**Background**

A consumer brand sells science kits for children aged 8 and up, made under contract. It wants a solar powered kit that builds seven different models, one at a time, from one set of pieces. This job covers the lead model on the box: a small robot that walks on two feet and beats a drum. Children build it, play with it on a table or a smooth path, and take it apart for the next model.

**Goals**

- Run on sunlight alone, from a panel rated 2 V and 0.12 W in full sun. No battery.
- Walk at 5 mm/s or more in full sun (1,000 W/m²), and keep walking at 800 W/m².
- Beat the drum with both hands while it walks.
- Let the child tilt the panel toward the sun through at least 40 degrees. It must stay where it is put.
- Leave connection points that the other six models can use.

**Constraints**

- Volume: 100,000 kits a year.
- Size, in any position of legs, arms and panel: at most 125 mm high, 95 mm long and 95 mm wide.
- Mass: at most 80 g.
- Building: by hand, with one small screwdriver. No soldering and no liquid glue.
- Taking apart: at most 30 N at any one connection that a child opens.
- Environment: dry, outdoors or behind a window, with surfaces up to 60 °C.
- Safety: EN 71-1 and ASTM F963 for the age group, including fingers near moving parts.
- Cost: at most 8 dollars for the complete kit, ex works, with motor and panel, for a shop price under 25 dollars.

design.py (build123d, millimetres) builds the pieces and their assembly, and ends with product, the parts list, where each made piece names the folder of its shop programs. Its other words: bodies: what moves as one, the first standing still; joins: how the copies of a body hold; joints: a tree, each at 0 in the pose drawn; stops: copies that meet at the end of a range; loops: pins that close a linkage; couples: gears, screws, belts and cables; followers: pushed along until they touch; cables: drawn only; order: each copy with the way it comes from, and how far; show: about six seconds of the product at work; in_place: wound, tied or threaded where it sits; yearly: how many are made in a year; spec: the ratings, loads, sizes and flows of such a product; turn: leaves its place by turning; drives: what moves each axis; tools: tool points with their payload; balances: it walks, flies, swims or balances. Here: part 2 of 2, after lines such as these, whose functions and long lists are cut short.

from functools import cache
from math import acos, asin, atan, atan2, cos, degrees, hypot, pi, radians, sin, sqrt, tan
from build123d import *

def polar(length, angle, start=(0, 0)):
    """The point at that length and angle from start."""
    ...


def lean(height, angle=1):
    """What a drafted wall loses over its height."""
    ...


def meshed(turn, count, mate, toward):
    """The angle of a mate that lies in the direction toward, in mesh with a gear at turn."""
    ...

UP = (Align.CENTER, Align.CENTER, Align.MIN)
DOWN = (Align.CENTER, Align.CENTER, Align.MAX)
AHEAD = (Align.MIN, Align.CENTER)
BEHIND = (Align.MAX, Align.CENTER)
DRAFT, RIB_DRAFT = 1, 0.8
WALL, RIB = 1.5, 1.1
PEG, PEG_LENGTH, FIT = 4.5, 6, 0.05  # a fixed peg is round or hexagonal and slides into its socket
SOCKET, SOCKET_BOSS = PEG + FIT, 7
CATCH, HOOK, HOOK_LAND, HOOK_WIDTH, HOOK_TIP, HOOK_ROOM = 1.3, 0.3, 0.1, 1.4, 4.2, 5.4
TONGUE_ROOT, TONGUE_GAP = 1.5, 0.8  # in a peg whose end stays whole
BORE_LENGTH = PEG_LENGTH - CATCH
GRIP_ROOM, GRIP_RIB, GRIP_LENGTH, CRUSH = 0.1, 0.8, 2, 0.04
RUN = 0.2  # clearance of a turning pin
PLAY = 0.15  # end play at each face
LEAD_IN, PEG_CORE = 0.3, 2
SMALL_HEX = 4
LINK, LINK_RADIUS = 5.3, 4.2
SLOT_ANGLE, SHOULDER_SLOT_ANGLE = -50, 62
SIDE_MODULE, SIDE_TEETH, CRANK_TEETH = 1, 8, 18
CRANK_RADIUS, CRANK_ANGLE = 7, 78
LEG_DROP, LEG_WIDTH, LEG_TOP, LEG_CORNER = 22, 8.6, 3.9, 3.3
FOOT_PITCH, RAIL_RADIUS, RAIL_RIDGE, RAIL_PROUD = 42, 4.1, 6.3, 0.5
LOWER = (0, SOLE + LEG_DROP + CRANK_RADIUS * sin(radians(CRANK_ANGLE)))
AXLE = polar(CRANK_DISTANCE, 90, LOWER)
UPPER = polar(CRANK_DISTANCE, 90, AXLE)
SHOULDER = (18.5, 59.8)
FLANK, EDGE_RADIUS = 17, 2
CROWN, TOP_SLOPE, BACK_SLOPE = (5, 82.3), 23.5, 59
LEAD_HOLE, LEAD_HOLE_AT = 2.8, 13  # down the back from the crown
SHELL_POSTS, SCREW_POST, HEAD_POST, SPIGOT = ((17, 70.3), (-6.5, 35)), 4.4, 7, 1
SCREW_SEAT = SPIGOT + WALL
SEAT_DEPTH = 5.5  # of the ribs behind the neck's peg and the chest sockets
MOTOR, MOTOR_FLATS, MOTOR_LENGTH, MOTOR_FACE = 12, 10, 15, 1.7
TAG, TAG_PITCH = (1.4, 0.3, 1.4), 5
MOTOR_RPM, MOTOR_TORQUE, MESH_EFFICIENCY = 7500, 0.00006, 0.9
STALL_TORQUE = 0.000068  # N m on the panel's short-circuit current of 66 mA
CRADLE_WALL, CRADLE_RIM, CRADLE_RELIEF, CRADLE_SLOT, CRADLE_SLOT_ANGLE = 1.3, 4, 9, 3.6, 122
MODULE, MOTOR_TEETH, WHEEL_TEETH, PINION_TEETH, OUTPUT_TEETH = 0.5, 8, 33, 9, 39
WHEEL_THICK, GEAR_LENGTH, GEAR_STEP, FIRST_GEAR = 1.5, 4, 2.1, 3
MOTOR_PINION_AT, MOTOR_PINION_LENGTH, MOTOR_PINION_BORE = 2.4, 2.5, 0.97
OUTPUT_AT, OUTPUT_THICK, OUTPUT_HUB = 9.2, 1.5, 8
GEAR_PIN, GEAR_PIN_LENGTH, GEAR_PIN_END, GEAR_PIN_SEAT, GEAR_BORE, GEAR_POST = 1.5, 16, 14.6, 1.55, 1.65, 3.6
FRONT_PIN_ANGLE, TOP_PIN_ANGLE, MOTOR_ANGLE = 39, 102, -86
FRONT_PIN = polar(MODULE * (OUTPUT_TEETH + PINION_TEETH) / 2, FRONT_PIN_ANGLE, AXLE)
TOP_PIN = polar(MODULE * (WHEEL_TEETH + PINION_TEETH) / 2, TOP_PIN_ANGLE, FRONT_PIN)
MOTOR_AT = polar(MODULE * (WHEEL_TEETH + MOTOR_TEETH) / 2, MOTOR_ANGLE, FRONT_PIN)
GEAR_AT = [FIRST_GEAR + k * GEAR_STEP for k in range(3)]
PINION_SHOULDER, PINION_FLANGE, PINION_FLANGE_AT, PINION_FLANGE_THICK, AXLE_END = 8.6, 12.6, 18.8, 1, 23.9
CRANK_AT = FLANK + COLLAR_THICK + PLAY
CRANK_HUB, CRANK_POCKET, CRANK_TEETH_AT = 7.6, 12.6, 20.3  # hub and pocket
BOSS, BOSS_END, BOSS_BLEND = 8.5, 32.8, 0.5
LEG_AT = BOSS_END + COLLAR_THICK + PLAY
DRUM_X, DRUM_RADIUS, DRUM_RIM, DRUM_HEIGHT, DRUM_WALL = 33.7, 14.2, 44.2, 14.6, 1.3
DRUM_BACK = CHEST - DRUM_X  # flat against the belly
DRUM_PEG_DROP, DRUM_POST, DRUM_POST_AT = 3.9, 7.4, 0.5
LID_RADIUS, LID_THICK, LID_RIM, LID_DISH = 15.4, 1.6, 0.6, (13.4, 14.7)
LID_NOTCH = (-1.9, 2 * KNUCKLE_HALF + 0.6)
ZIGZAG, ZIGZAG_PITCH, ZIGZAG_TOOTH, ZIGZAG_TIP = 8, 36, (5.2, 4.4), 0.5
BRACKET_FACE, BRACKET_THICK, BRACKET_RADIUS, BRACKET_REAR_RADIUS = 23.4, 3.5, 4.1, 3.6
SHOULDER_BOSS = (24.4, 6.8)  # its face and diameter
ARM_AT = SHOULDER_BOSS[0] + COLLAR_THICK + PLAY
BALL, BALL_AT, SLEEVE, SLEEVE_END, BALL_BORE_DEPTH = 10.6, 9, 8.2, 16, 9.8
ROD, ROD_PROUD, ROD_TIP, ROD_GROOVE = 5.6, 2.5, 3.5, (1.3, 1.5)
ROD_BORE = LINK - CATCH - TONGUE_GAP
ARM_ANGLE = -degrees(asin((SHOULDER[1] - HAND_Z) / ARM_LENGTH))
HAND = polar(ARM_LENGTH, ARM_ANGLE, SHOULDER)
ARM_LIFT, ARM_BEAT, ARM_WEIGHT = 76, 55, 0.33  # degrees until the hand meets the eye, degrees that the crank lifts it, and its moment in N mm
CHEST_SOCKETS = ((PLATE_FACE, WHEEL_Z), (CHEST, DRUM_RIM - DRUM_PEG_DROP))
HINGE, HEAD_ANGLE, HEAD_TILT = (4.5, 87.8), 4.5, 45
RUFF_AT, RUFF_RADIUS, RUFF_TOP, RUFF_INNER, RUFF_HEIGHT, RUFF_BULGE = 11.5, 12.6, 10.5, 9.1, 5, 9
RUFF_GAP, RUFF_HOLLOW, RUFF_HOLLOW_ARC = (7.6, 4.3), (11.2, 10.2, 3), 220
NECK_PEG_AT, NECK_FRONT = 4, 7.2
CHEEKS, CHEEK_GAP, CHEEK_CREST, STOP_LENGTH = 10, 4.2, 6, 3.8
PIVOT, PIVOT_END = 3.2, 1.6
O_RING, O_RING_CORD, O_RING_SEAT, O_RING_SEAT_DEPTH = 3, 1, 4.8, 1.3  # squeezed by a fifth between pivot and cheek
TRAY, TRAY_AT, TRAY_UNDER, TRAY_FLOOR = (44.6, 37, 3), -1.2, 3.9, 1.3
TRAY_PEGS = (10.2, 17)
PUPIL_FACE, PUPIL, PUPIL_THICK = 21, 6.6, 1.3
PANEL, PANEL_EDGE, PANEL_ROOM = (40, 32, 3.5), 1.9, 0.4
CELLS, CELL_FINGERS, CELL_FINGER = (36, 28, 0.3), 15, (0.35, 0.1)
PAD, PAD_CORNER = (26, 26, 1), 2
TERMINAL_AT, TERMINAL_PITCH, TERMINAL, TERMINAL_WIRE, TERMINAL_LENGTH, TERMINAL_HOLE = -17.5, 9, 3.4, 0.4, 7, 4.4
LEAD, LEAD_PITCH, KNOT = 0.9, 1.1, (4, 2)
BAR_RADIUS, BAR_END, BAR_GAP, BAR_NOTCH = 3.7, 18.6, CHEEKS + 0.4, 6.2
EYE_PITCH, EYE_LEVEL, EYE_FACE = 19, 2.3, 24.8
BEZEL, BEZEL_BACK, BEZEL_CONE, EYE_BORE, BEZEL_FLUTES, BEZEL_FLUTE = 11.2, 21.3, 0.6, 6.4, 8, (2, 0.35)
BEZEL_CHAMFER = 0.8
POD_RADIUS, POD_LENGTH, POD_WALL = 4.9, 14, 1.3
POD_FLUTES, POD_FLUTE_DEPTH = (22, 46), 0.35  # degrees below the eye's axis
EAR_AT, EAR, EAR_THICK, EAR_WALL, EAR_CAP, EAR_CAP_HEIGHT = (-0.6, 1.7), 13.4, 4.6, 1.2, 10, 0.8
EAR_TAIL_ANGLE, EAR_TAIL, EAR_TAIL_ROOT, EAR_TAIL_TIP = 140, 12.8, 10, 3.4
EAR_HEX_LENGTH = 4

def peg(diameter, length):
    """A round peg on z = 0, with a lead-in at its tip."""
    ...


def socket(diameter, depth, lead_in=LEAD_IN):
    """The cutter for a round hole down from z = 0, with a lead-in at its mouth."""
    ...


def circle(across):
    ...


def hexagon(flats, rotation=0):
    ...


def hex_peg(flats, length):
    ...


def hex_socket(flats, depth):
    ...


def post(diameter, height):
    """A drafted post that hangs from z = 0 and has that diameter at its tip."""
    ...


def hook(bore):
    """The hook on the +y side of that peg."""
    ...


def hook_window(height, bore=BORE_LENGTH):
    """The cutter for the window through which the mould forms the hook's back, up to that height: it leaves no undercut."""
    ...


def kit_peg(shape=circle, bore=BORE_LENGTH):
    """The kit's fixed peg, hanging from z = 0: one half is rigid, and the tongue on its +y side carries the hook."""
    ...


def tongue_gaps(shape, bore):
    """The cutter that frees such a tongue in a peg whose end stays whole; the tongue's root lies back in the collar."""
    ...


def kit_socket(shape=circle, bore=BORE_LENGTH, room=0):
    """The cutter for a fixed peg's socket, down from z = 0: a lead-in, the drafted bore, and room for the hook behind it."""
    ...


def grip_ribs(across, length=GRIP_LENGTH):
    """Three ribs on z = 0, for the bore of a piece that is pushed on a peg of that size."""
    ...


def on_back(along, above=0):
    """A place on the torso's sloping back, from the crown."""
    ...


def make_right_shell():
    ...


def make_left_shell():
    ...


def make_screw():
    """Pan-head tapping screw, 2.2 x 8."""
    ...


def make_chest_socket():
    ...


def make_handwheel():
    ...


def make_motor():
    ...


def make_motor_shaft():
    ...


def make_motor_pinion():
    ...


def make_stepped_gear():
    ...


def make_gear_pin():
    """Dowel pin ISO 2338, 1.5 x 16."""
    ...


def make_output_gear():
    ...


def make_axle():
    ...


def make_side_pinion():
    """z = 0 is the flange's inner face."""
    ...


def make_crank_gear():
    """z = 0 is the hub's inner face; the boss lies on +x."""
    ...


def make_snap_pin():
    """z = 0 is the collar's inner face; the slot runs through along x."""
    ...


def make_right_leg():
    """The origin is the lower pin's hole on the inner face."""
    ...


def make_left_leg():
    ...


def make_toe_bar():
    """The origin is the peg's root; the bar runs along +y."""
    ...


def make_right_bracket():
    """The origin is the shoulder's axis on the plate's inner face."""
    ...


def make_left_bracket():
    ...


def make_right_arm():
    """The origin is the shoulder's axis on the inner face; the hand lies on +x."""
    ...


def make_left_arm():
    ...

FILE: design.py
@cache
def make_hand_rod():
    """z = 0 is the arm's inner face."""
    middle = ARM_AT - SLEEVE_END
    with BuildPart() as part:
        Cylinder(ROD / 2, middle, align=DOWN)
        Cylinder(PEG / 2, LINK, align=UP)
        with Locations((0, 0, LINK)):
            Cone(PEG / 2, ROD_TIP / 2, ROD_PROUD, align=UP)
        add(hook(ROD_BORE), rotation=(0, 180, 0))
        add(tongue_gaps(circle, ROD_BORE), rotation=(0, 180, 0), mode=Mode.SUBTRACT)
        with Locations((0, 0, -middle)):
            add(peg(PEG, PEG_LENGTH), rotation=(180, 0, 0))
        # Two coring grooves
        with Locations(*((side * ROD / 2, 0, -(middle + TONGUE_ROOT) / 2) for side in (-1, 1))):
            Box(2 * ROD_GROOVE[1], ROD_GROOVE[0], middle - TONGUE_ROOT - 2 * RIB, mode=Mode.SUBTRACT)
    return part.part


@cache
def make_hand():
    length = SLEEVE_END - BALL_AT
    with BuildPart() as part:
        Sphere(BALL / 2)
        Cone(SLEEVE / 2 + lean(length), SLEEVE / 2, length, align=UP)
        fillet(part.edges().sort_by(Axis.Z)[-1], LEAD_IN)
        # A drafted bore, whose ribs grip the end of the rod's peg
        floor = PEG + GRIP_ROOM - 2 * lean(BALL_BORE_DEPTH - PEG_LENGTH, RIB_DRAFT)
        with Locations((0, 0, length)):
            add(post(floor, BALL_BORE_DEPTH), mode=Mode.SUBTRACT)
        with Locations((0, 0, length - BALL_BORE_DEPTH)):
            add(grip_ribs(PEG, BALL_BORE_DEPTH - PEG_LENGTH + LEAD_IN + GRIP_LENGTH))
    return part.part


# Drum

LID_PLACE = Pos(DRUM_POST_AT, 0) * Rot(0, 0, 90)


def behind_drum(back):
    """The cutter for the drafted flat at the back of the drum."""
    with BuildPart() as part:
        with BuildSketch(Plane.XZ):
            Polygon((back, 0), (-LID_RADIUS, 0), (-LID_RADIUS, -DRUM_HEIGHT), (back + lean(DRUM_HEIGHT), -DRUM_HEIGHT), align=None)
        extrude(amount=LID_RADIUS, both=True)
    return part.part


def drum_body(inset=0):
    radius, height = DRUM_RADIUS - inset, DRUM_HEIGHT - inset
    with BuildPart() as part:
        Cone(radius - lean(height), radius, height, align=DOWN)
        add(behind_drum(DRUM_BACK + inset), mode=Mode.SUBTRACT)
        fillet(part.edges().group_by(Axis.Z)[0], (DRUM_WALL - inset / 2) / 2)
    return part.part


@cache
def make_drum():
    """z = 0 is the rim."""
    floor = DRUM_HEIGHT - DRUM_WALL
    with BuildPart() as part:
        add(drum_body())
        with Locations(Plane((DRUM_BACK, 0, -DRUM_PEG_DROP), x_dir=(0, 0, 1), z_dir=(1, 0, 0))):
            add(kit_peg(hexagon))
            add(hex_peg(HOOK_ROOM, DRUM_WALL / 2))
        add(drum_body(DRUM_WALL), mode=Mode.SUBTRACT)
        with Locations((DRUM_POST_AT, 0, -floor)):
            add(post(DRUM_POST, floor), rotation=(180, 0, 0))
        with Locations((DRUM_POST_AT, 0)):
            add(kit_socket(room=DRUM_HEIGHT - BORE_LENGTH), mode=Mode.SUBTRACT)
    return part.part


@cache
def make_drum_lid():
    """z = 0 is the underside."""
    width, depth = ZIGZAG_TOOTH
    skirt = DRUM_RADIUS + RUN / 2
    with BuildPart() as part:
        for k in range(ZIGZAG):
            with BuildSketch(Plane.YZ.rotated((0, 0, (k - (ZIGZAG - 1) / 2) * ZIGZAG_PITCH)).offset(skirt - 1)):
                Polygon((-width / 2, 0), (-ZIGZAG_TIP / 2, -depth), (ZIGZAG_TIP / 2, -depth), (width / 2, 0), align=None)
            extrude(amount=3)
        with BuildSketch(Plane.XZ):
            Polygon((skirt, 0), (skirt + lean(depth), -depth), (LID_RADIUS - lean(depth), -depth), (LID_RADIUS, 0), align=None)
        revolve(axis=Axis.Z, mode=Mode.INTERSECT)
        add(behind_drum(DRUM_BACK), mode=Mode.SUBTRACT)
        Cylinder(LID_RADIUS, LID_THICK + LID_RIM, align=UP)
        with Locations((0, 0, LID_THICK)):
            Cone(*LID_DISH, LID_RIM, align=UP, mode=Mode.SUBTRACT)
        with BuildSketch():
            with Locations((DRUM_BACK, 0)):
                Rectangle(LID_RADIUS, 2 * LID_RADIUS, align=BEHIND)
            with Locations((LID_NOTCH[0], 0)):
                Rectangle(LID_RADIUS, LID_NOTCH[1], align=BEHIND)
        extrude(amount=LID_THICK + LID_RIM, mode=Mode.SUBTRACT)
        # The peg's hook lies under the notch
        with Locations(LID_PLACE):
            add(kit_peg())
            add(hook_window(LID_THICK), mode=Mode.SUBTRACT)
    return part.part


# Neck and head

NECK_HINGE = tuple(Vector(HINGE[0] - CROWN[0], HINGE[1] - CROWN[1]).rotate(Axis.Z, TOP_SLOPE))[:2]


def ruff_hollows():
    """The cutter for the ruff's front opening and for the hollow under its two horns."""
    foot, roof, height = RUFF_HOLLOW
    with BuildPart() as part:
        with BuildSketch(Plane.XZ.rotated((0, 0, -RUFF_HOLLOW_ARC / 2))):
            Polygon((RUFF_INNER - 1, 0), (foot, 0), (roof, height), (RUFF_INNER - 1, height), align=None)
        revolve(axis=Axis.Z, revolution_arc=RUFF_HOLLOW_ARC)
        with BuildSketch(Plane.YZ):
            Polygon((-RUFF_GAP[0], 0), (RUFF_GAP[0], 0), (RUFF_GAP[1], RUFF_HEIGHT), (-RUFF_GAP[1], RUFF_HEIGHT), align=None)
        extrude(amount=RUFF_RADIUS + 1)
    return Pos(RUFF_AT, 0) * part.part


@cache
def make_neck():
    """The origin is the torso's crown; x runs down its top."""
    level = 90 + TOP_SLOPE - HEAD_ANGLE  # the tray's normal at its two stops
    raised = level + HEAD_TILT
    front = polar(STOP_LENGTH, level - 90, polar(TRAY_UNDER, level, NECK_HINGE))
    crest = polar(TRAY_UNDER / cos(radians(HEAD_TILT / 2)), level + HEAD_TILT / 2, NECK_HINGE)
    rear = polar(STOP_LENGTH, raised + 90, polar(TRAY_UNDER, raised, NECK_HINGE))
    heel = rear[0] - lean(rear[1])
    with BuildPart() as part:
        # Two cheeks, whose flats stop the tray
        with BuildSketch(Plane.XZ) as cheek:
            Polygon((heel, 0), (NECK_FRONT, 0), (NECK_FRONT, WALL), front, crest, rear, align=None)
            fillet(cheek.vertices().sort_by_distance(crest)[0], CHEEK_CREST)
        extrude(amount=CHEEKS, both=True)
        with BuildSketch():
            Rectangle(4 * NECK_FRONT, CHEEKS)
        extrude(amount=2 * RUFF_HEIGHT + 1, taper=RIB_DRAFT, mode=Mode.INTERSECT)
        # The ruff
        with BuildSketch(Plane.XZ.shift_origin((RUFF_AT, 0, 0))):
            with BuildLine():
                Polyline((RUFF_TOP, RUFF_HEIGHT), (RUFF_INNER + lean(RUFF_HEIGHT), RUFF_HEIGHT), (RUFF_INNER, 0), (RUFF_RADIUS, 0))
                RadiusArc((RUFF_RADIUS, 0), (RUFF_TOP, RUFF_HEIGHT), -RUFF_BULGE)
            make_face()
        revolve(axis=Axis((RUFF_AT, 0, 0), (0, 0, 1)))
        add(ruff_hollows(), mode=Mode.SUBTRACT)
        with BuildSketch(Plane.XY.offset(WALL)):
            Rectangle(4 * NECK_FRONT, CHEEK_GAP)
        extrude(amount=2 * RUFF_HEIGHT, taper=-RIB_DRAFT, mode=Mode.SUBTRACT)
        with Locations(*(Plane((NECK_HINGE[0], side * CHEEKS / 2, NECK_HINGE[1]), z_dir=(0, side, 0)) for side in (-1, 1))):
            Cylinder((PIVOT + RUN) / 2, CHEEKS / 2, align=DOWN, mode=Mode.SUBTRACT)
            add(socket(O_RING_SEAT, O_RING_SEAT_DEPTH), mode=Mode.SUBTRACT)
        with Locations((NECK_PEG_AT, 0)):
            add(kit_peg(hexagon, SEAT_DEPTH))
            add(hook_window(2 * RUFF_HEIGHT, SEAT_DEPTH), mode=Mode.SUBTRACT)
    return part.part


@cache
def make_friction_ring():
    """O-ring 3 x 1."""
    with BuildPart() as part:
        Torus((O_RING + O_RING_CORD) / 2, O_RING_CORD / 2)
    return part.part


def pod(inset=0):
    """The lower half of an eye's bullet-shaped housing, on the eye's axis."""
    with BuildPart() as part:
        with BuildSketch():
            with Locations((BEZEL_BACK, 0)):
                Ellipse(POD_LENGTH - inset, POD_RADIUS - inset)
            Rectangle(BEZEL_BACK, POD_RADIUS, align=(Align.MIN, Align.MIN), mode=Mode.INTERSECT)
        revolve(axis=Axis.X, revolution_arc=-180)
    return part.part


def pod_flutes():
    """The cutter for the flutes along both sides of a pod."""
    with BuildPart() as part:
        with BuildSketch(Plane.YZ.offset(BEZEL_BACK)):
            with Locations(*(polar(POD_RADIUS - POD_FLUTE_DEPTH, -angle) for angle in POD_FLUTES)):
                Rectangle(POD_WALL, POD_WALL, align=(Align.MIN, Align.MAX))
            mirror(about=Plane.YZ)
        extrude(amount=-POD_LENGTH / 2)
    return part.part


def bar_bore():
    """The cutter for an ear's peg, down from z = 0."""
    with BuildPart() as part:
        add(hex_socket(SMALL_HEX + GRIP_ROOM, EAR_HEX_LENGTH + 2 * PLAY))
        with Locations((0, 0, -EAR_HEX_LENGTH - 2 * PLAY)):
            add(grip_ribs(SMALL_HEX, 2 * PLAY + LEAD_IN + GRIP_LENGTH), mode=Mode.SUBTRACT)
        with Locations((0, 0, -EAR_HEX_LENGTH)):
            add(post(PIVOT + RUN, BAR_END - EAR_HEX_LENGTH - CHEEK_GAP))
    return part.part


@cache
def make_eye_frame():
    """The origin is the middle of the hinge."""
    plate = TRAY_UNDER - EYE_LEVEL
    eyes = [(0, side * EYE_PITCH / 2, EYE_LEVEL) for side in (-1, 1)]
    with BuildPart() as part:
        # Cross bar and top plate, parted for the neck
        with BuildSketch(Plane.XZ):
            Circle(BAR_RADIUS)
            half = BAR_RADIUS + lean(EYE_LEVEL)
            Polygon((-BAR_RADIUS, 0), (BAR_RADIUS, 0), (half, EYE_LEVEL), (half, TRAY_UNDER), (-half, TRAY_UNDER), (-half, EYE_LEVEL), align=None)
        extrude(amount=BAR_END, both=True)
        with BuildSketch(Plane.XY.offset(EYE_LEVEL)):
            Rectangle(BEZEL_BACK, EYE_PITCH + 2 * POD_RADIUS + 2 * LEAD_IN, align=AHEAD)
        extrude(amount=plate)
        with BuildSketch(Plane.XY.offset(-TRAY_UNDER)):
            Rectangle(2 * BAR_NOTCH, BAR_GAP + 2 * lean(2 * TRAY_UNDER))
        extrude(amount=2 * TRAY_UNDER, taper=DRAFT, mode=Mode.SUBTRACT)
        with Locations(*(Plane((0, side * BAR_END, 0), x_dir=(1, 0, 0), z_dir=(0, side, 0)) for side in (-1, 1))):
            add(bar_bore(), mode=Mode.SUBTRACT)
        # Eyes: a hollow pod behind a fluted bezel
        with BuildPart(mode=Mode.PRIVATE) as bezel:
            with BuildSketch():
                start, full = BEZEL_BACK, BEZEL_BACK + BEZEL_CONE
                Polygon((start, EYE_BORE / 2), (EYE_FACE - LEAD_IN, EYE_BORE / 2), (EYE_FACE, EYE_BORE / 2 + LEAD_IN), (EYE_FACE, BEZEL / 2 - BEZEL_CHAMFER),
                        (EYE_FACE - BEZEL_CHAMFER, BEZEL / 2), (full, BEZEL / 2), (start, POD_RADIUS + LEAD_IN), align=None)
            revolve(axis=Axis.X)
            with BuildSketch(Plane.YZ.offset(full)):
                with PolarLocations(BEZEL / 2, BEZEL_FLUTES, 180 / BEZEL_FLUTES):
                    Rectangle(2 * BEZEL_FLUTE[1], BEZEL_FLUTE[0])
            extrude(amount=EYE_FACE, mode=Mode.SUBTRACT)
        with Locations(*eyes):
            add(pod())
            add(pod_flutes(), mode=Mode.SUBTRACT)
            add(bezel.part)
            add(pod(POD_WALL), mode=Mode.SUBTRACT)
        with BuildSketch(Plane.XY.offset(EYE_LEVEL)):
            with Locations(*((BEZEL_BACK, y) for _, y, _ in eyes)):
                Ellipse(POD_LENGTH - POD_WALL, POD_RADIUS - POD_WALL)
            Rectangle(BEZEL_BACK, 2 * BAR_END, align=AHEAD, mode=Mode.INTERSECT)
        extrude(amount=plate, mode=Mode.SUBTRACT)
        # Sockets for the tray
        with BuildSketch(Plane.XY.offset(EYE_LEVEL)):
            SlotCenterPoint((sum(TRAY_PEGS) / 2, 0), (TRAY_PEGS[1], 0), SOCKET_BOSS)
        extrude(amount=plate - BORE_LENGTH, taper=RIB_DRAFT)
        with Locations(*((x, 0, TRAY_UNDER) for x in TRAY_PEGS)):
            add(kit_socket(), mode=Mode.SUBTRACT)
    return part.part


def ear_body(inset=0):
    """The ear's disc and tail; with an inset, the room inside them."""
    height, root, tip = EAR_THICK - inset, EAR_TAIL_ROOT / 2 - inset, EAR_TAIL_TIP / 2 - 0.8 * inset
    with BuildPart() as part:
        with BuildSketch() as tail:
            with Locations(Location(EAR_AT, EAR_TAIL_ANGLE)):
                Polygon((0, -root), (EAR_TAIL - inset, -tip), (EAR_TAIL - inset, tip), (0, root), align=None)
            fillet(tail.vertices().sort_by_distance(EAR_AT)[-2:], tip / 2)
        extrude(amount=height, taper=DRAFT)
        with Locations(EAR_AT):
            Cone(EAR / 2 - inset, EAR / 2 - inset - lean(height), height, align=UP)
    return part.part


@cache
def make_right_ear():
    """The origin is the hinge on the ear's inner face."""
    floor, reach = EAR_THICK - EAR_WALL, BAR_END - PIVOT_END
    shank = BAR_END - CHEEKS / 2
    with BuildPart() as part:
        add(ear_body())
        add(ear_body(EAR_WALL), mode=Mode.SUBTRACT)
        with Locations((*EAR_AT, EAR_THICK)):
            Cylinder(EAR_CAP / 2, EAR_CAP_HEIGHT, align=UP)
        fillet(part.edges().sort_by(Axis.Z)[-1], LEAD_IN)
        # The peg: a hexagon for the eye frame, then the pivot that turns in the neck's friction ring
        extrude(hexagon(SMALL_HEX), floor, taper=-DRAFT)
        add(hex_peg(SMALL_HEX, EAR_HEX_LENGTH), rotation=(180, 0, 0))
        add(post(PIVOT, shank))
        add(peg(PIVOT, reach), rotation=(180, 0, 0))
    return part.part


@cache
def make_left_ear():
    return mirror(make_right_ear(), Plane.XY)


TERMINALS = [(TERMINAL_AT, side * TERMINAL_PITCH / 2) for side in (-1, 1)]
TRAY_PLACES = [Pos(x, 0) * Rot(0, 0, 180 * k) for k, x in enumerate(TRAY_PEGS)]


@cache
def make_tray():
    """z = 0 is the underside, and x = 0 the hinge."""
    with BuildPart() as part:
        with BuildSketch():
            with Locations((TRAY_AT, 0)):
                RectangleRounded(*TRAY[:2], LEAD_IN)
        extrude(amount=TRAY[2], taper=DRAFT)
        with BuildSketch(Plane.XY.offset(TRAY_FLOOR)):
            with Locations((TRAY_AT, 0)):
                Rectangle(PANEL[0] + PANEL_ROOM, PANEL[1] + PANEL_ROOM)
        extrude(amount=TRAY[2] - TRAY_FLOOR, taper=-DRAFT, mode=Mode.SUBTRACT)
        with Locations(*TERMINALS):
            Hole(TERMINAL_HOLE / 2)
        with Locations(*TRAY_PLACES):
            add(kit_peg())
            add(hook_window(TRAY_FLOOR), mode=Mode.SUBTRACT)
        # Two tabs that show through the eyes
        drop = TRAY_UNDER - EYE_LEVEL
        with BuildPart(mode=Mode.PRIVATE) as tab:
            with BuildSketch():
                Rectangle(PUPIL_THICK, PUPIL, align=BEHIND)
            extrude(amount=-drop - PUPIL / 2, taper=DRAFT)
            fillet(tab.edges().group_by(Axis.Z)[0].filter_by(Axis.X), PUPIL / 2 - LEAD_IN)
        with Locations((PUPIL_FACE, -EYE_PITCH / 2), (PUPIL_FACE, EYE_PITCH / 2)):
            add(tab.part)
    return part.part


@cache
def make_adhesive_pad():
    with BuildPart() as part:
        with BuildSketch():
            RectangleRounded(*PAD[:2], PAD_CORNER)
        extrude(amount=PAD[2])
    return part.part


@cache
def make_solar_panel():
    with BuildPart() as part:
        Box(*PANEL, align=UP)
        fillet(part.edges().group_by(Axis.Z)[-1], PANEL_EDGE)
        with Locations((0, 0, PANEL[2])):
            Box(*CELLS, align=DOWN, mode=Mode.SUBTRACT)
    return part.part


@cache
def make_solar_cells():
    with BuildPart() as part:
        Box(*CELLS, align=DOWN)
        with GridLocations(0, CELLS[1] / (CELL_FINGERS + 1), 1, CELL_FINGERS):
            Box(CELLS[0] - 1, *CELL_FINGER, align=DOWN, mode=Mode.SUBTRACT)
    return part.part


@cache
def make_lead_knot():
    with BuildPart() as part:
        Cylinder(KNOT[0] / 2, KNOT[1])
        fillet(part.edges().filter_by(GeomType.CIRCLE), LEAD)
        with GridLocations(0, LEAD_PITCH, 1, 2):
            Hole(LEAD / 2)
    return part.part


@cache
def make_spring_terminal():
    with BuildPart() as part:
        Cylinder(TERMINAL / 2, TERMINAL_LENGTH, align=UP)
        Hole(TERMINAL / 2 - TERMINAL_WIRE)
    return part.part


# Places

def right(at, out, turn=0):
    """At (forward, up), so far out from the middle plane to the right, and turned as seen from there."""
    return Location(Plane.XZ) * Pos(*at, out) * Rot(0, 0, turn)


def left(at, out, turn=0):
    """The same place on the left, for a piece that is turned over to face outward."""
    return right(at, -out, turn) * Rot(180, 0, 0)


HEAD = Pos(HINGE[0], 0, HINGE[1]) * Rot(0, HEAD_ANGLE, 0)
PANEL_LEVEL = TRAY_UNDER + TRAY_FLOOR + PAD[2]
CHEST_PLACES = [Location(Plane.YZ.offset(face)) * Pos(0, z) for face, z in CHEST_SOCKETS]
KNOT_DEPTH = WALL + KNOT[1] / 2 + PLAY
RIGHT_PINS = [polar(CRANK_RADIUS, CRANK_ANGLE, at) for at in (LOWER, UPPER)]
LEFT_PINS = [polar(CRANK_RADIUS, CRANK_ANGLE + 180, at) for at in (LOWER, UPPER)]
AXLE_TURN = meshed(CRANK_ANGLE, CRANK_TEETH, SIDE_TEETH, 90) % (360 / SIDE_TEETH)
THIRD_TURN = meshed(AXLE_TURN, OUTPUT_TEETH, PINION_TEETH, FRONT_PIN_ANGLE)
SECOND_TURN = meshed(THIRD_TURN, WHEEL_TEETH, PINION_TEETH, TOP_PIN_ANGLE)
FIRST_TURN = meshed(SECOND_TURN, WHEEL_TEETH, PINION_TEETH, TOP_PIN_ANGLE + 180)
MOTOR_TURN = meshed(FIRST_TURN, WHEEL_TEETH, MOTOR_TEETH, MOTOR_ANGLE)


def toe_places(pin, side):
    return [Pos(pin[0] + end * FOOT_PITCH / 2, side * LEG_AT, pin[1] - LEG_DROP) * Rot(0, 0, 90 + side * 90) for end in (1, -1)]


if __name__ == "__main__":
    assembly = Compound(children=[
        right((0, 0), 0) * make_left_shell(),  # Left shell-1
        right((0, 0), 0) * make_right_shell(),  # Right shell-1
        *[left(at, SCREW_SEAT) * make_screw() for at in SHELL_POSTS],  # Screw
        right(MOTOR_AT, MOTOR_FACE) * make_motor(),  # Motor-1
        right(MOTOR_AT, MOTOR_FACE) * make_motor_shaft(),  # Motor shaft-1
        right(MOTOR_AT, MOTOR_PINION_AT, MOTOR_TURN) * make_motor_pinion(),  # Motor pinion-1
        right(on_back(LEAD_HOLE_AT, -KNOT_DEPTH), 0, BACK_SLOPE) * Rot(90, 0, 0) * make_lead_knot(),  # Lead knot-1
        *[right(at, GEAR_PIN_END - GEAR_PIN_LENGTH) * make_gear_pin() for at in (FRONT_PIN, TOP_PIN)],  # Gear pin
        right(FRONT_PIN, GEAR_AT[0], FIRST_TURN) * make_stepped_gear(),  # Stepped gear-1
        right(TOP_PIN, GEAR_AT[1], SECOND_TURN) * make_stepped_gear(),  # Stepped gear-2
        right(FRONT_PIN, GEAR_AT[2], THIRD_TURN) * make_stepped_gear(),  # Stepped gear-3
        right(AXLE, OUTPUT_AT, AXLE_TURN) * make_output_gear(),  # Output gear-1
        right(AXLE, 0, AXLE_TURN) * make_axle(),  # Axle-1
        *[side(AXLE, PINION_FLANGE_AT, AXLE_TURN) * make_side_pinion() for side in (right, left)],  # Side pinion
        *[right(at, CRANK_AT, CRANK_ANGLE) * make_crank_gear() for at in (LOWER, UPPER)],  # Crank gear
        *[left(at, CRANK_AT, CRANK_ANGLE + 180) * make_crank_gear() for at in (LOWER, UPPER)],  # Crank gear
        *[side(at, FLANK, SLOT_ANGLE) * make_snap_pin() for side in (right, left) for at in (LOWER, UPPER)],  # Snap pin
        *[right(at, BOSS_END, SLOT_ANGLE) * make_snap_pin() for at in RIGHT_PINS],  # Snap pin
        *[left(at, BOSS_END, 2 * CRANK_ANGLE - SLOT_ANGLE) * make_snap_pin() for at in LEFT_PINS],  # Snap pin
        *[side(SHOULDER, SHOULDER_BOSS[0], SHOULDER_SLOT_ANGLE) * make_snap_pin() for side in (right, left)],  # Snap pin
        right(RIGHT_PINS[0], LEG_AT) * make_right_leg(),  # Right leg-1
        right(LEFT_PINS[0], -LEG_AT) * make_left_leg(),  # Left leg-1
        *[place * make_toe_bar() for place in toe_places(RIGHT_PINS[0], -1) + toe_places(LEFT_PINS[0], 1)],  # Toe bar
        right(SHOULDER, BRACKET_FACE - BRACKET_THICK) * make_right_bracket(),  # Right bracket-1
        right(SHOULDER, BRACKET_THICK - BRACKET_FACE) * make_left_bracket(),  # Left bracket-1
        right(SHOULDER, ARM_AT, ARM_ANGLE) * make_right_arm(),  # Right arm-1
        right(SHOULDER, -ARM_AT, ARM_ANGLE) * make_left_arm(),  # Left arm-1
        *[side(HAND, ARM_AT, turn - ARM_ANGLE) * make_hand_rod() for side, turn in ((right, 90), (left, -90))],  # Hand rod
        *[side(HAND, BALL_AT, 90 - ARM_ANGLE) * make_hand() for side in (right, left)],  # Hand
        Pos(DRUM_X, 0, DRUM_RIM) * make_drum(),  # Drum-1
        Pos(DRUM_X, 0, DRUM_RIM) * make_drum_lid(),  # Drum lid-1
        *[place * make_chest_socket() for place in CHEST_PLACES],  # Chest socket
        CHEST_PLACES[0] * make_handwheel(),  # Handwheel-1
        Pos(CROWN[0], 0, CROWN[1]) * Rot(0, TOP_SLOPE, 0) * make_neck(),  # Neck-1
        *[side(HINGE, (CHEEKS - O_RING_SEAT_DEPTH) / 2) * make_friction_ring() for side in (right, left)],  # Friction ring
        HEAD * make_eye_frame(),  # Eye frame-1
        right(HINGE, BAR_END, -HEAD_ANGLE) * make_right_ear(),  # Right ear-1
        right(HINGE, -BAR_END, -HEAD_ANGLE) * make_left_ear(),  # Left ear-1
        HEAD * Pos(Z=TRAY_UNDER) * make_tray(),  # Tray-1
        HEAD * Pos(TRAY_AT, 0, TRAY_UNDER + TRAY_FLOOR) * make_adhesive_pad(),  # Adhesive pad-1
        HEAD * Pos(TRAY_AT, 0, PANEL_LEVEL) * make_solar_panel(),  # Solar panel-1
        HEAD * Pos(TRAY_AT, 0, PANEL_LEVEL + PANEL[2]) * make_solar_cells(),  # Solar cells-1
        *[HEAD * Pos(*at, PANEL_LEVEL - TERMINAL_LENGTH) * make_spring_terminal() for at in TERMINALS],  # Spring terminal
    ])


def made(name, finish, material="ABS"):
    return {name: {"folder": name.lower().replace(" ", "_"), "material": material, "finish": finish}}


def axis(name, on, moves, at, out=0, **more):
    """A hinge across the robot; out is its place to the right of the middle plane."""
    return {"name": name, "type": "hinge", "on": on, "moves": moves, "at": [at[0], -out, at[1]], "axis": [0, 1, 0], **more}


def gears(follows, drive, count, mate, between):
    """A mesh in which a gear of count teeth follows one of mate teeth."""
    return {"follows": follows, "drive": drive, "ratio": -mate / count, "between": between}


def lead(finish, side):
    """From a tag of the motor, out of the cradle's slot, up inside the back, and through the knot and the hole to a spring terminal."""
    apart = side * LEAD_PITCH / 2
    tag_y = MOTOR_LENGTH - MOTOR_FACE + TAG[2] / 2

    def spot(at, y, way):
        return ["torso", [at[0], y, at[1]], list(way)]

    def heading(angle, across=0):
        x, z = polar(1, angle)
        return (x, across, z)

    slot = polar(apart, CRADLE_SLOT_ANGLE - 90, polar(MOTOR / 2, CRADLE_SLOT_ANGLE, MOTOR_AT))
    grip = (HEAD * Pos(TERMINAL_AT + TERMINAL / 2, side * TERMINAL_PITCH / 2, PANEL_LEVEL - TERMINAL_LENGTH + 2)).position
    return {"d": LEAD, "finish": finish, "through": [
        spot((MOTOR_AT[0] - TAG[0] / 2, MOTOR_AT[1] + side * TAG_PITCH / 2), tag_y, heading(CRADLE_SLOT_ANGLE)),
        spot(slot, tag_y, heading(CRADLE_SLOT_ANGLE)),
        spot(polar(apart, 45, LEAD_WAY[0]), LEAD_WAY_Y[0], heading(115, -1)),
        spot(LEAD_WAY[1], LEAD_WAY_Y[1] + apart, heading(70, -0.5)),
        spot(on_back(LEAD_HOLE_AT, -KNOT_DEPTH), apart, heading(BACK_SLOPE + 90)),
        spot(on_back(LEAD_HOLE_AT / 2, 5), 2 + apart, heading(70, 0.2)),
        ["head", list(grip), list(heading(170))],
    ]}


LEAD_WAY, LEAD_WAY_Y = ((2.5, 54.5), (2, 62.5)), (9.5, 2.5)
ORANGE, BLACK, WHITE, GREY = "#f08018 plastic", "#1c1c1e plastic", "#f2f2f4 plastic", "#9a9b9f plastic"
ACETAL = "acetal (POM)"
MOTOR_NAME = "brushed DC solar motor 12 x 10 x 15, knurled shaft 1, 2 V, 60 mA, 7500 rpm"
PANEL_NAME = "small solar panel 2 V 0.12 W, 40 x 32 x 3.5, epoxy, with two spring terminals"
REDUCTION = WHEEL_TEETH / MOTOR_TEETH * (WHEEL_TEETH / PINION_TEETH) ** 2 * OUTPUT_TEETH / PINION_TEETH * CRANK_TEETH / SIDE_TEETH
GAIN = REDUCTION * MESH_EFFICIENCY**5
WALKING_TORQUE = 12  # N mm at the cranks: 5 to lift the body, and 7 for the pins' friction and an arm
RIGHTWARD, LEFTWARD, FORWARD, UPWARD = [0, -1, 0], [0, 1, 0], [1, 0, 0], [0, 0, 1]
HEAD_UP = [sin(radians(HEAD_ANGLE)), 0, cos(radians(HEAD_ANGLE))]
RAISED = {"at": [SHOULDER[0], 0, SHOULDER[1]], "axis": [0, 1, 0], "angle": -10}  # an arm goes on with its hand clear of the drum's rim
NECK_UP = [sin(radians(TOP_SLOPE)), 0, cos(radians(TOP_SLOPE))]


def put(copies, way=None, travel=20):
    return {"put": copies, "from": way, "travel": travel} if way else {"put": copies}


product = {
    "name": "Solar 7-in-1 robot kit, built as the walking drummer",

    "yearly": 100000,
    "pieces": {
        **made("Left shell", ORANGE), **made("Right shell", ORANGE), **made("Axle", ORANGE), **made("Tray", ORANGE),
        **made("Motor pinion", WHITE, ACETAL), **made("Stepped gear", WHITE, ACETAL), **made("Output gear", WHITE, ACETAL),
        **made("Side pinion", WHITE, ACETAL), **made("Crank gear", WHITE, ACETAL),
        **made("Snap pin", GREY, "PA6"), **made("Chest socket", GREY),
        **made("Right leg", BLACK), **made("Left leg", BLACK), **made("Toe bar", BLACK),
        **made("Right bracket", BLACK), **made("Left bracket", BLACK), **made("Right arm", BLACK), **made("Left arm", BLACK),
        **made("Hand rod", BLACK), **made("Drum lid", BLACK), **made("Handwheel", BLACK), **made("Neck", BLACK), **made("Eye frame", BLACK),
        **made("Hand", WHITE), **made("Drum", WHITE), **made("Right ear", WHITE), **made("Left ear", WHITE),
        **made("Adhesive pad", "white foam", "foam"),  # cut from tape that comes with adhesive on both faces
        "Motor": {"bought": MOTOR_NAME, "material": "steel, nickel plated", "finish": "nickel", "grams": 5},
        "Motor shaft": {"bought": MOTOR_NAME, "material": "stainless steel", "finish": "steel", "grams": 0.1},
        "Lead knot": {"bought": "knot in the two motor leads, 0.9 PVC wire", "material": "PVC", "finish": "black plastic", "grams": 0.02},  # tied in the leads that come on the motor
        "Friction ring": {"bought": "ORING 3x1"},
        "Gear pin": {"bought": "ISO2338 1.5x16"},
        "Screw": {"bought": "TAPPING 2.2x8"},
        "Solar panel": {"bought": PANEL_NAME, "material": "fibreglass and epoxy", "finish": "#141416 plastic", "grams": 5},
        "Solar cells": {"bought": PANEL_NAME, "material": "silicon", "finish": "#262b3c plastic", "grams": 0.5},
        "Spring terminal": {"bought": PANEL_NAME, "material": "steel, nickel plated", "finish": "nickel", "grams": 0.15},
    },
    "bodies": {
        "torso": ["Left shell-1", "Right shell-1"],
        "rotor": ["Motor shaft-1", "Motor pinion-1"],
        "first gear": ["Stepped gear-1"],
        "second gear": ["Stepped gear-2"],
        "third gear": ["Stepped gear-3"],
        "axle": ["Axle-1", "Output gear-1", "Side pinion-1", "Side pinion-2"],
        "right lower crank": ["Crank gear-1", "Snap pin-5"],
        "right upper crank": ["Crank gear-2", "Snap pin-6"],
        "left lower crank": ["Crank gear-3", "Snap pin-7"],
        "left upper crank": ["Crank gear-4", "Snap pin-8"],
        "right leg": ["Right leg-1", "Toe bar-1", "Toe bar-2"],
        "left leg": ["Left leg-1", "Toe bar-3", "Toe bar-4"],
        "right arm": ["Right arm-1", "Hand rod-1", "Hand-1"],
        "left arm": ["Left arm-1", "Hand rod-2", "Hand-2"],
        "head": ["Eye frame-1", "Right ear-1", "Left ear-1", "Tray-1", "Adhesive pad-1", "Solar panel-1", "Solar cells-1", "Spring terminal-1", "Spring terminal-2"],
    },
    "joins": [
        # The motor, the gears on the axle, the ears and the hands sit on crush ribs, and the motor's pinion on a knurl.
        # The axle's gears are keyed by its hexagon and shut in endways, the side pinions by the cranks' discs.
        *[[a, b, "press"] for a, b in (
            ("Motor-1", "Left shell-1"), ("Motor pinion-1", "Motor shaft-1"),
            ("Output gear-1", "Axle-1"), ("Side pinion-1", "Axle-1"), ("Side pinion-2", "Axle-1"),
            ("Hand-1", "Hand rod-1"), ("Hand-2", "Hand rod-2"), ("Right ear-1", "Eye frame-1"), ("Left ear-1", "Eye frame-1"),
            ("Friction ring-1", "Neck-1"), ("Friction ring-2", "Neck-1"))],
        # Every other fixed peg slides in and clicks on its hook, and a pull takes it out again for the next model
        *[[a, b, "snap"] for a, b in (
            ("Snap pin-1", "Right shell-1"), ("Snap pin-2", "Right shell-1"), ("Snap pin-3", "Left shell-1"), ("Snap pin-4", "Left shell-1"),
            *((f"Snap pin-{k + 4}", f"Crank gear-{k}") for k in (1, 2, 3, 4)),
            ("Snap pin-9", "Right bracket-1"), ("Snap pin-10", "Left bracket-1"),
            ("Right bracket-1", "Right shell-1"), ("Left bracket-1", "Left shell-1"),
            ("Toe bar-1", "Right leg-1"), ("Toe bar-2", "Right leg-1"), ("Toe bar-3", "Left leg-1"), ("Toe bar-4", "Left leg-1"),
            ("Hand rod-1", "Right arm-1"), ("Hand rod-2", "Left arm-1"),
            ("Drum-1", "Chest socket-2"), ("Drum lid-1", "Drum-1"), ("Handwheel-1", "Chest socket-1"), ("Neck-1", "Left shell-1"), ("Tray-1", "Eye frame-1"))],
        *[[f"Crank gear-{k}", f"Snap pin-{k}", "snap"] for k in (1, 2, 3, 4)],
        *[[link, f"Snap pin-{k}", "snap"] for k, link in enumerate(("Right leg-1", "Right leg-1", "Left leg-1", "Left leg-1", "Right arm-1", "Left arm-1"), 5)],
        ["Adhesive pad-1", "Tray-1", "glue"], ["Solar panel-1", "Adhesive pad-1", "glue"],
        ["Solar cells-1", "Solar panel-1", "glue"],  # the cells come potted in the panel's resin
    ],
    "joints": [
        axis("step", "torso", "right lower crank", LOWER, CRANK_TEETH_AT),
        axis("right upper crank", "torso", "right upper crank", UPPER, CRANK_TEETH_AT),
        axis("left lower crank", "torso", "left lower crank", LOWER, -CRANK_TEETH_AT),
        axis("left upper crank", "torso", "left upper crank", UPPER, -CRANK_TEETH_AT),
        axis("axle", "torso", "axle", AXLE),
        axis("third gear", "torso", "third gear", FRONT_PIN, GEAR_AT[2] + WHEEL_THICK),
        axis("second gear", "torso", "second gear", TOP_PIN, GEAR_AT[1] + WHEEL_THICK),
        axis("first gear", "torso", "first gear", FRONT_PIN, GEAR_AT[0] + WHEEL_THICK),
        axis("rotor", "torso", "rotor", MOTOR_AT),
        axis("right leg", "right lower crank", "right leg", RIGHT_PINS[0], LEG_AT + LINK / 2),
        axis("left leg", "left lower crank", "left leg", LEFT_PINS[0], -LEG_AT - LINK / 2),
        axis("right shoulder", "torso", "right arm", SHOULDER, ARM_AT + LINK / 2, range=[-ARM_LIFT, 0]),
        axis("left shoulder", "torso", "left arm", SHOULDER, -ARM_AT - LINK / 2, range=[-ARM_LIFT, 0]),
        axis("head tilt", "torso", "head", HINGE, range=[-HEAD_TILT, 0], holds_by=["Friction ring-1", "Right ear-1"]),
    ],
    "loops": [
        {"between": ["right leg", "right upper crank"], "at": [RIGHT_PINS[1][0], -LEG_AT - LINK / 2, RIGHT_PINS[1][1]], "axis": [0, 1, 0]},
        {"between": ["left leg", "left upper crank"], "at": [LEFT_PINS[1][0], LEG_AT + LINK / 2, LEFT_PINS[1][1]], "axis": [0, 1, 0]},
    ],
    "couples": [
        gears("axle", "step", SIDE_TEETH, CRANK_TEETH, ["Side pinion-1", "Crank gear-1"]),
        gears("right upper crank", "axle", CRANK_TEETH, SIDE_TEETH, ["Crank gear-2", "Side pinion-1"]),
        gears("left lower crank", "axle", CRANK_TEETH, SIDE_TEETH, ["Crank gear-3", "Side pinion-2"]),
        gears("left upper crank", "axle", CRANK_TEETH, SIDE_TEETH, ["Crank gear-4", "Side pinion-2"]),
        gears("third gear", "axle", PINION_TEETH, OUTPUT_TEETH, ["Stepped gear-3", "Output gear-1"]),
        gears("second gear", "third gear", PINION_TEETH, WHEEL_TEETH, ["Stepped gear-2", "Stepped gear-3"]),
        gears("first gear", "second gear", PINION_TEETH, WHEEL_TEETH, ["Stepped gear-1", "Stepped gear-2"]),
        gears("rotor", "first gear", MOTOR_TEETH, WHEEL_TEETH, ["Motor pinion-1", "Stepped gear-1"]),
    ],
    "followers": [
        {"joint": "right shoulder", "between": ["Right arm-1", "Crank gear-2"], "toward": 1},
        {"joint": "left shoulder", "between": ["Left arm-1", "Crank gear-4"], "toward": 1},
    ],
    "stops": [
        # With the head tilted back, a hand passes the eye and meets the ruff about 7 degrees later
        {"joint": "right shoulder", "at": -ARM_LIFT, "between": ["Hand-1", "Eye frame-1"]},
        {"joint": "left shoulder", "at": -ARM_LIFT, "between": ["Hand-2", "Eye frame-1"]},
        {"joint": "right shoulder", "at": 0, "between": ["Hand-1", "Drum lid-1"]},
        {"joint": "left shoulder", "at": 0, "between": ["Hand-2", "Drum lid-1"]},
        {"joint": "head tilt", "at": 0, "between": ["Tray-1", "Neck-1"]},
        {"joint": "head tilt", "at": -HEAD_TILT, "between": ["Tray-1", "Neck-1"]},
    ],
    # The one motor turns all four cranks; its rating is given at the first of them
    "drives": [{"joint": "step", "by": ["Motor-1", "Motor shaft-1"], "rated": MOTOR_TORQUE * GAIN, "peak": STALL_TORQUE * GAIN, "speed": 6 * MOTOR_RPM / REDUCTION}],
    "balances": True,
    "tools": [{"on": f"Hand-{k}", "at": [HAND[0], side * BALL_AT, HAND[1]], "payload_kg": 0} for k, side in ((1, -1), (2, 1))],
    # One rail: the solar panel, 2 V and 60 mA in full sun. Its plus terminal feeds one tag of the motor through the red
    # lead, and the black lead returns from the other. There is no driver, brake, encoder or switch: shade stops it.
    # With the leads swapped the cranks press a hand on the drum and the motor stalls, which the panel's 66 mA makes harmless.
    "cables": [lead("red plastic", 1), lead("black plastic", -1)],
    "order": [
        put(["Left shell-1"]),
        {"group": "motor", "steps": [put(["Motor-1", "Motor shaft-1"]), put(["Motor pinion-1"], RIGHTWARD)]},
        put(["@motor"], RIGHTWARD, 30),
        {**put(["Lead knot-1"]), "in_place": "tied"},
        put(["Axle-1"], RIGHTWARD, 45),
        put(["Gear pin-1", "Gear pin-2"], RIGHTWARD),
        put(["Stepped gear-1"], RIGHTWARD, 25),
        put(["Stepped gear-2"], RIGHTWARD, 25),
        put(["Stepped gear-3"], RIGHTWARD, 25),
        put(["Output gear-1"], RIGHTWARD),
        put(["Chest socket-1", "Chest socket-2"], RIGHTWARD, 35),
        put(["Right shell-1"], RIGHTWARD, 35),
        put(["Screw-1", "Screw-2"], LEFTWARD, 35),
        put(["Side pinion-1"], RIGHTWARD),
        put(["Side pinion-2"], LEFTWARD),
        put(["Snap pin-1", "Snap pin-2"], RIGHTWARD),
        put(["Snap pin-3", "Snap pin-4"], LEFTWARD),
        put(["Crank gear-1", "Crank gear-2"], RIGHTWARD),
        put(["Crank gear-3", "Crank gear-4"], LEFTWARD),
        put(["Right bracket-1"], RIGHTWARD, 30),
        put(["Left bracket-1"], LEFTWARD, 30),
        put(["Snap pin-5", "Snap pin-6", "Snap pin-9"], RIGHTWARD),
        put(["Snap pin-7", "Snap pin-8", "Snap pin-10"], LEFTWARD),
        {"group": "drum", "steps": [put(["Drum-1"]), put(["Drum lid-1"], UPWARD)]},
        put(["@drum"], FORWARD),
        put(["Handwheel-1"], FORWARD, 35),
        {"group": "right arm", "steps": [put(["Right arm-1"]), put(["Hand rod-1"], LEFTWARD), put(["Hand-1"], LEFTWARD)]},
        {**put(["@right arm"], RIGHTWARD, 45), "turn": RAISED},
        {"group": "left arm", "steps": [put(["Left arm-1"]), put(["Hand rod-2"], RIGHTWARD), put(["Hand-2"], RIGHTWARD)]},
        {**put(["@left arm"], LEFTWARD, 45), "turn": RAISED},
        {"group": "right leg", "steps": [put(["Right leg-1"]), put(["Toe bar-1", "Toe bar-2"], LEFTWARD)]},
        put(["@right leg"], RIGHTWARD, 70),
        {"group": "left leg", "steps": [put(["Left leg-1"]), put(["Toe bar-3", "Toe bar-4"], RIGHTWARD)]},
        put(["@left leg"], LEFTWARD, 70),
        put(["Neck-1"], NECK_UP),
        put(["Friction ring-1"], RIGHTWARD),
        put(["Friction ring-2"], LEFTWARD),
        {"group": "head", "steps": [
            put(["Tray-1"]), put(["Adhesive pad-1"], HEAD_UP),
            put(["Solar panel-1", "Solar cells-1", "Spring terminal-1", "Spring terminal-2"], HEAD_UP),
            put(["Eye frame-1"], [-v for v in HEAD_UP])]},
        put(["@head"], HEAD_UP),
        put(["Right ear-1"], RIGHTWARD, 45),
        put(["Left ear-1"], LEFTWARD, 45),
    ],
    "show": [
        {"move": {"head tilt": -30}, "seconds": 0.8},
        {"move": {"step": 360}, "seconds": round(60 * REDUCTION / MOTOR_RPM, 1), "steady": True},
        {"move": {"head tilt": 0}, "seconds": 0.8},
    ],
    "spec": {"grams": 65, "volts": 2, "watts": 0.12,
             "work": [{"drive": "step", "by": "motor", "out": out, "travel": travel, "newtons": torque, "rated": 1000 * MOTOR_TORQUE * GAIN}
                      for out, travel, torque in (("right leg", 360, WALKING_TORQUE), ("right shoulder", ARM_BEAT, ARM_WEIGHT))]},
}
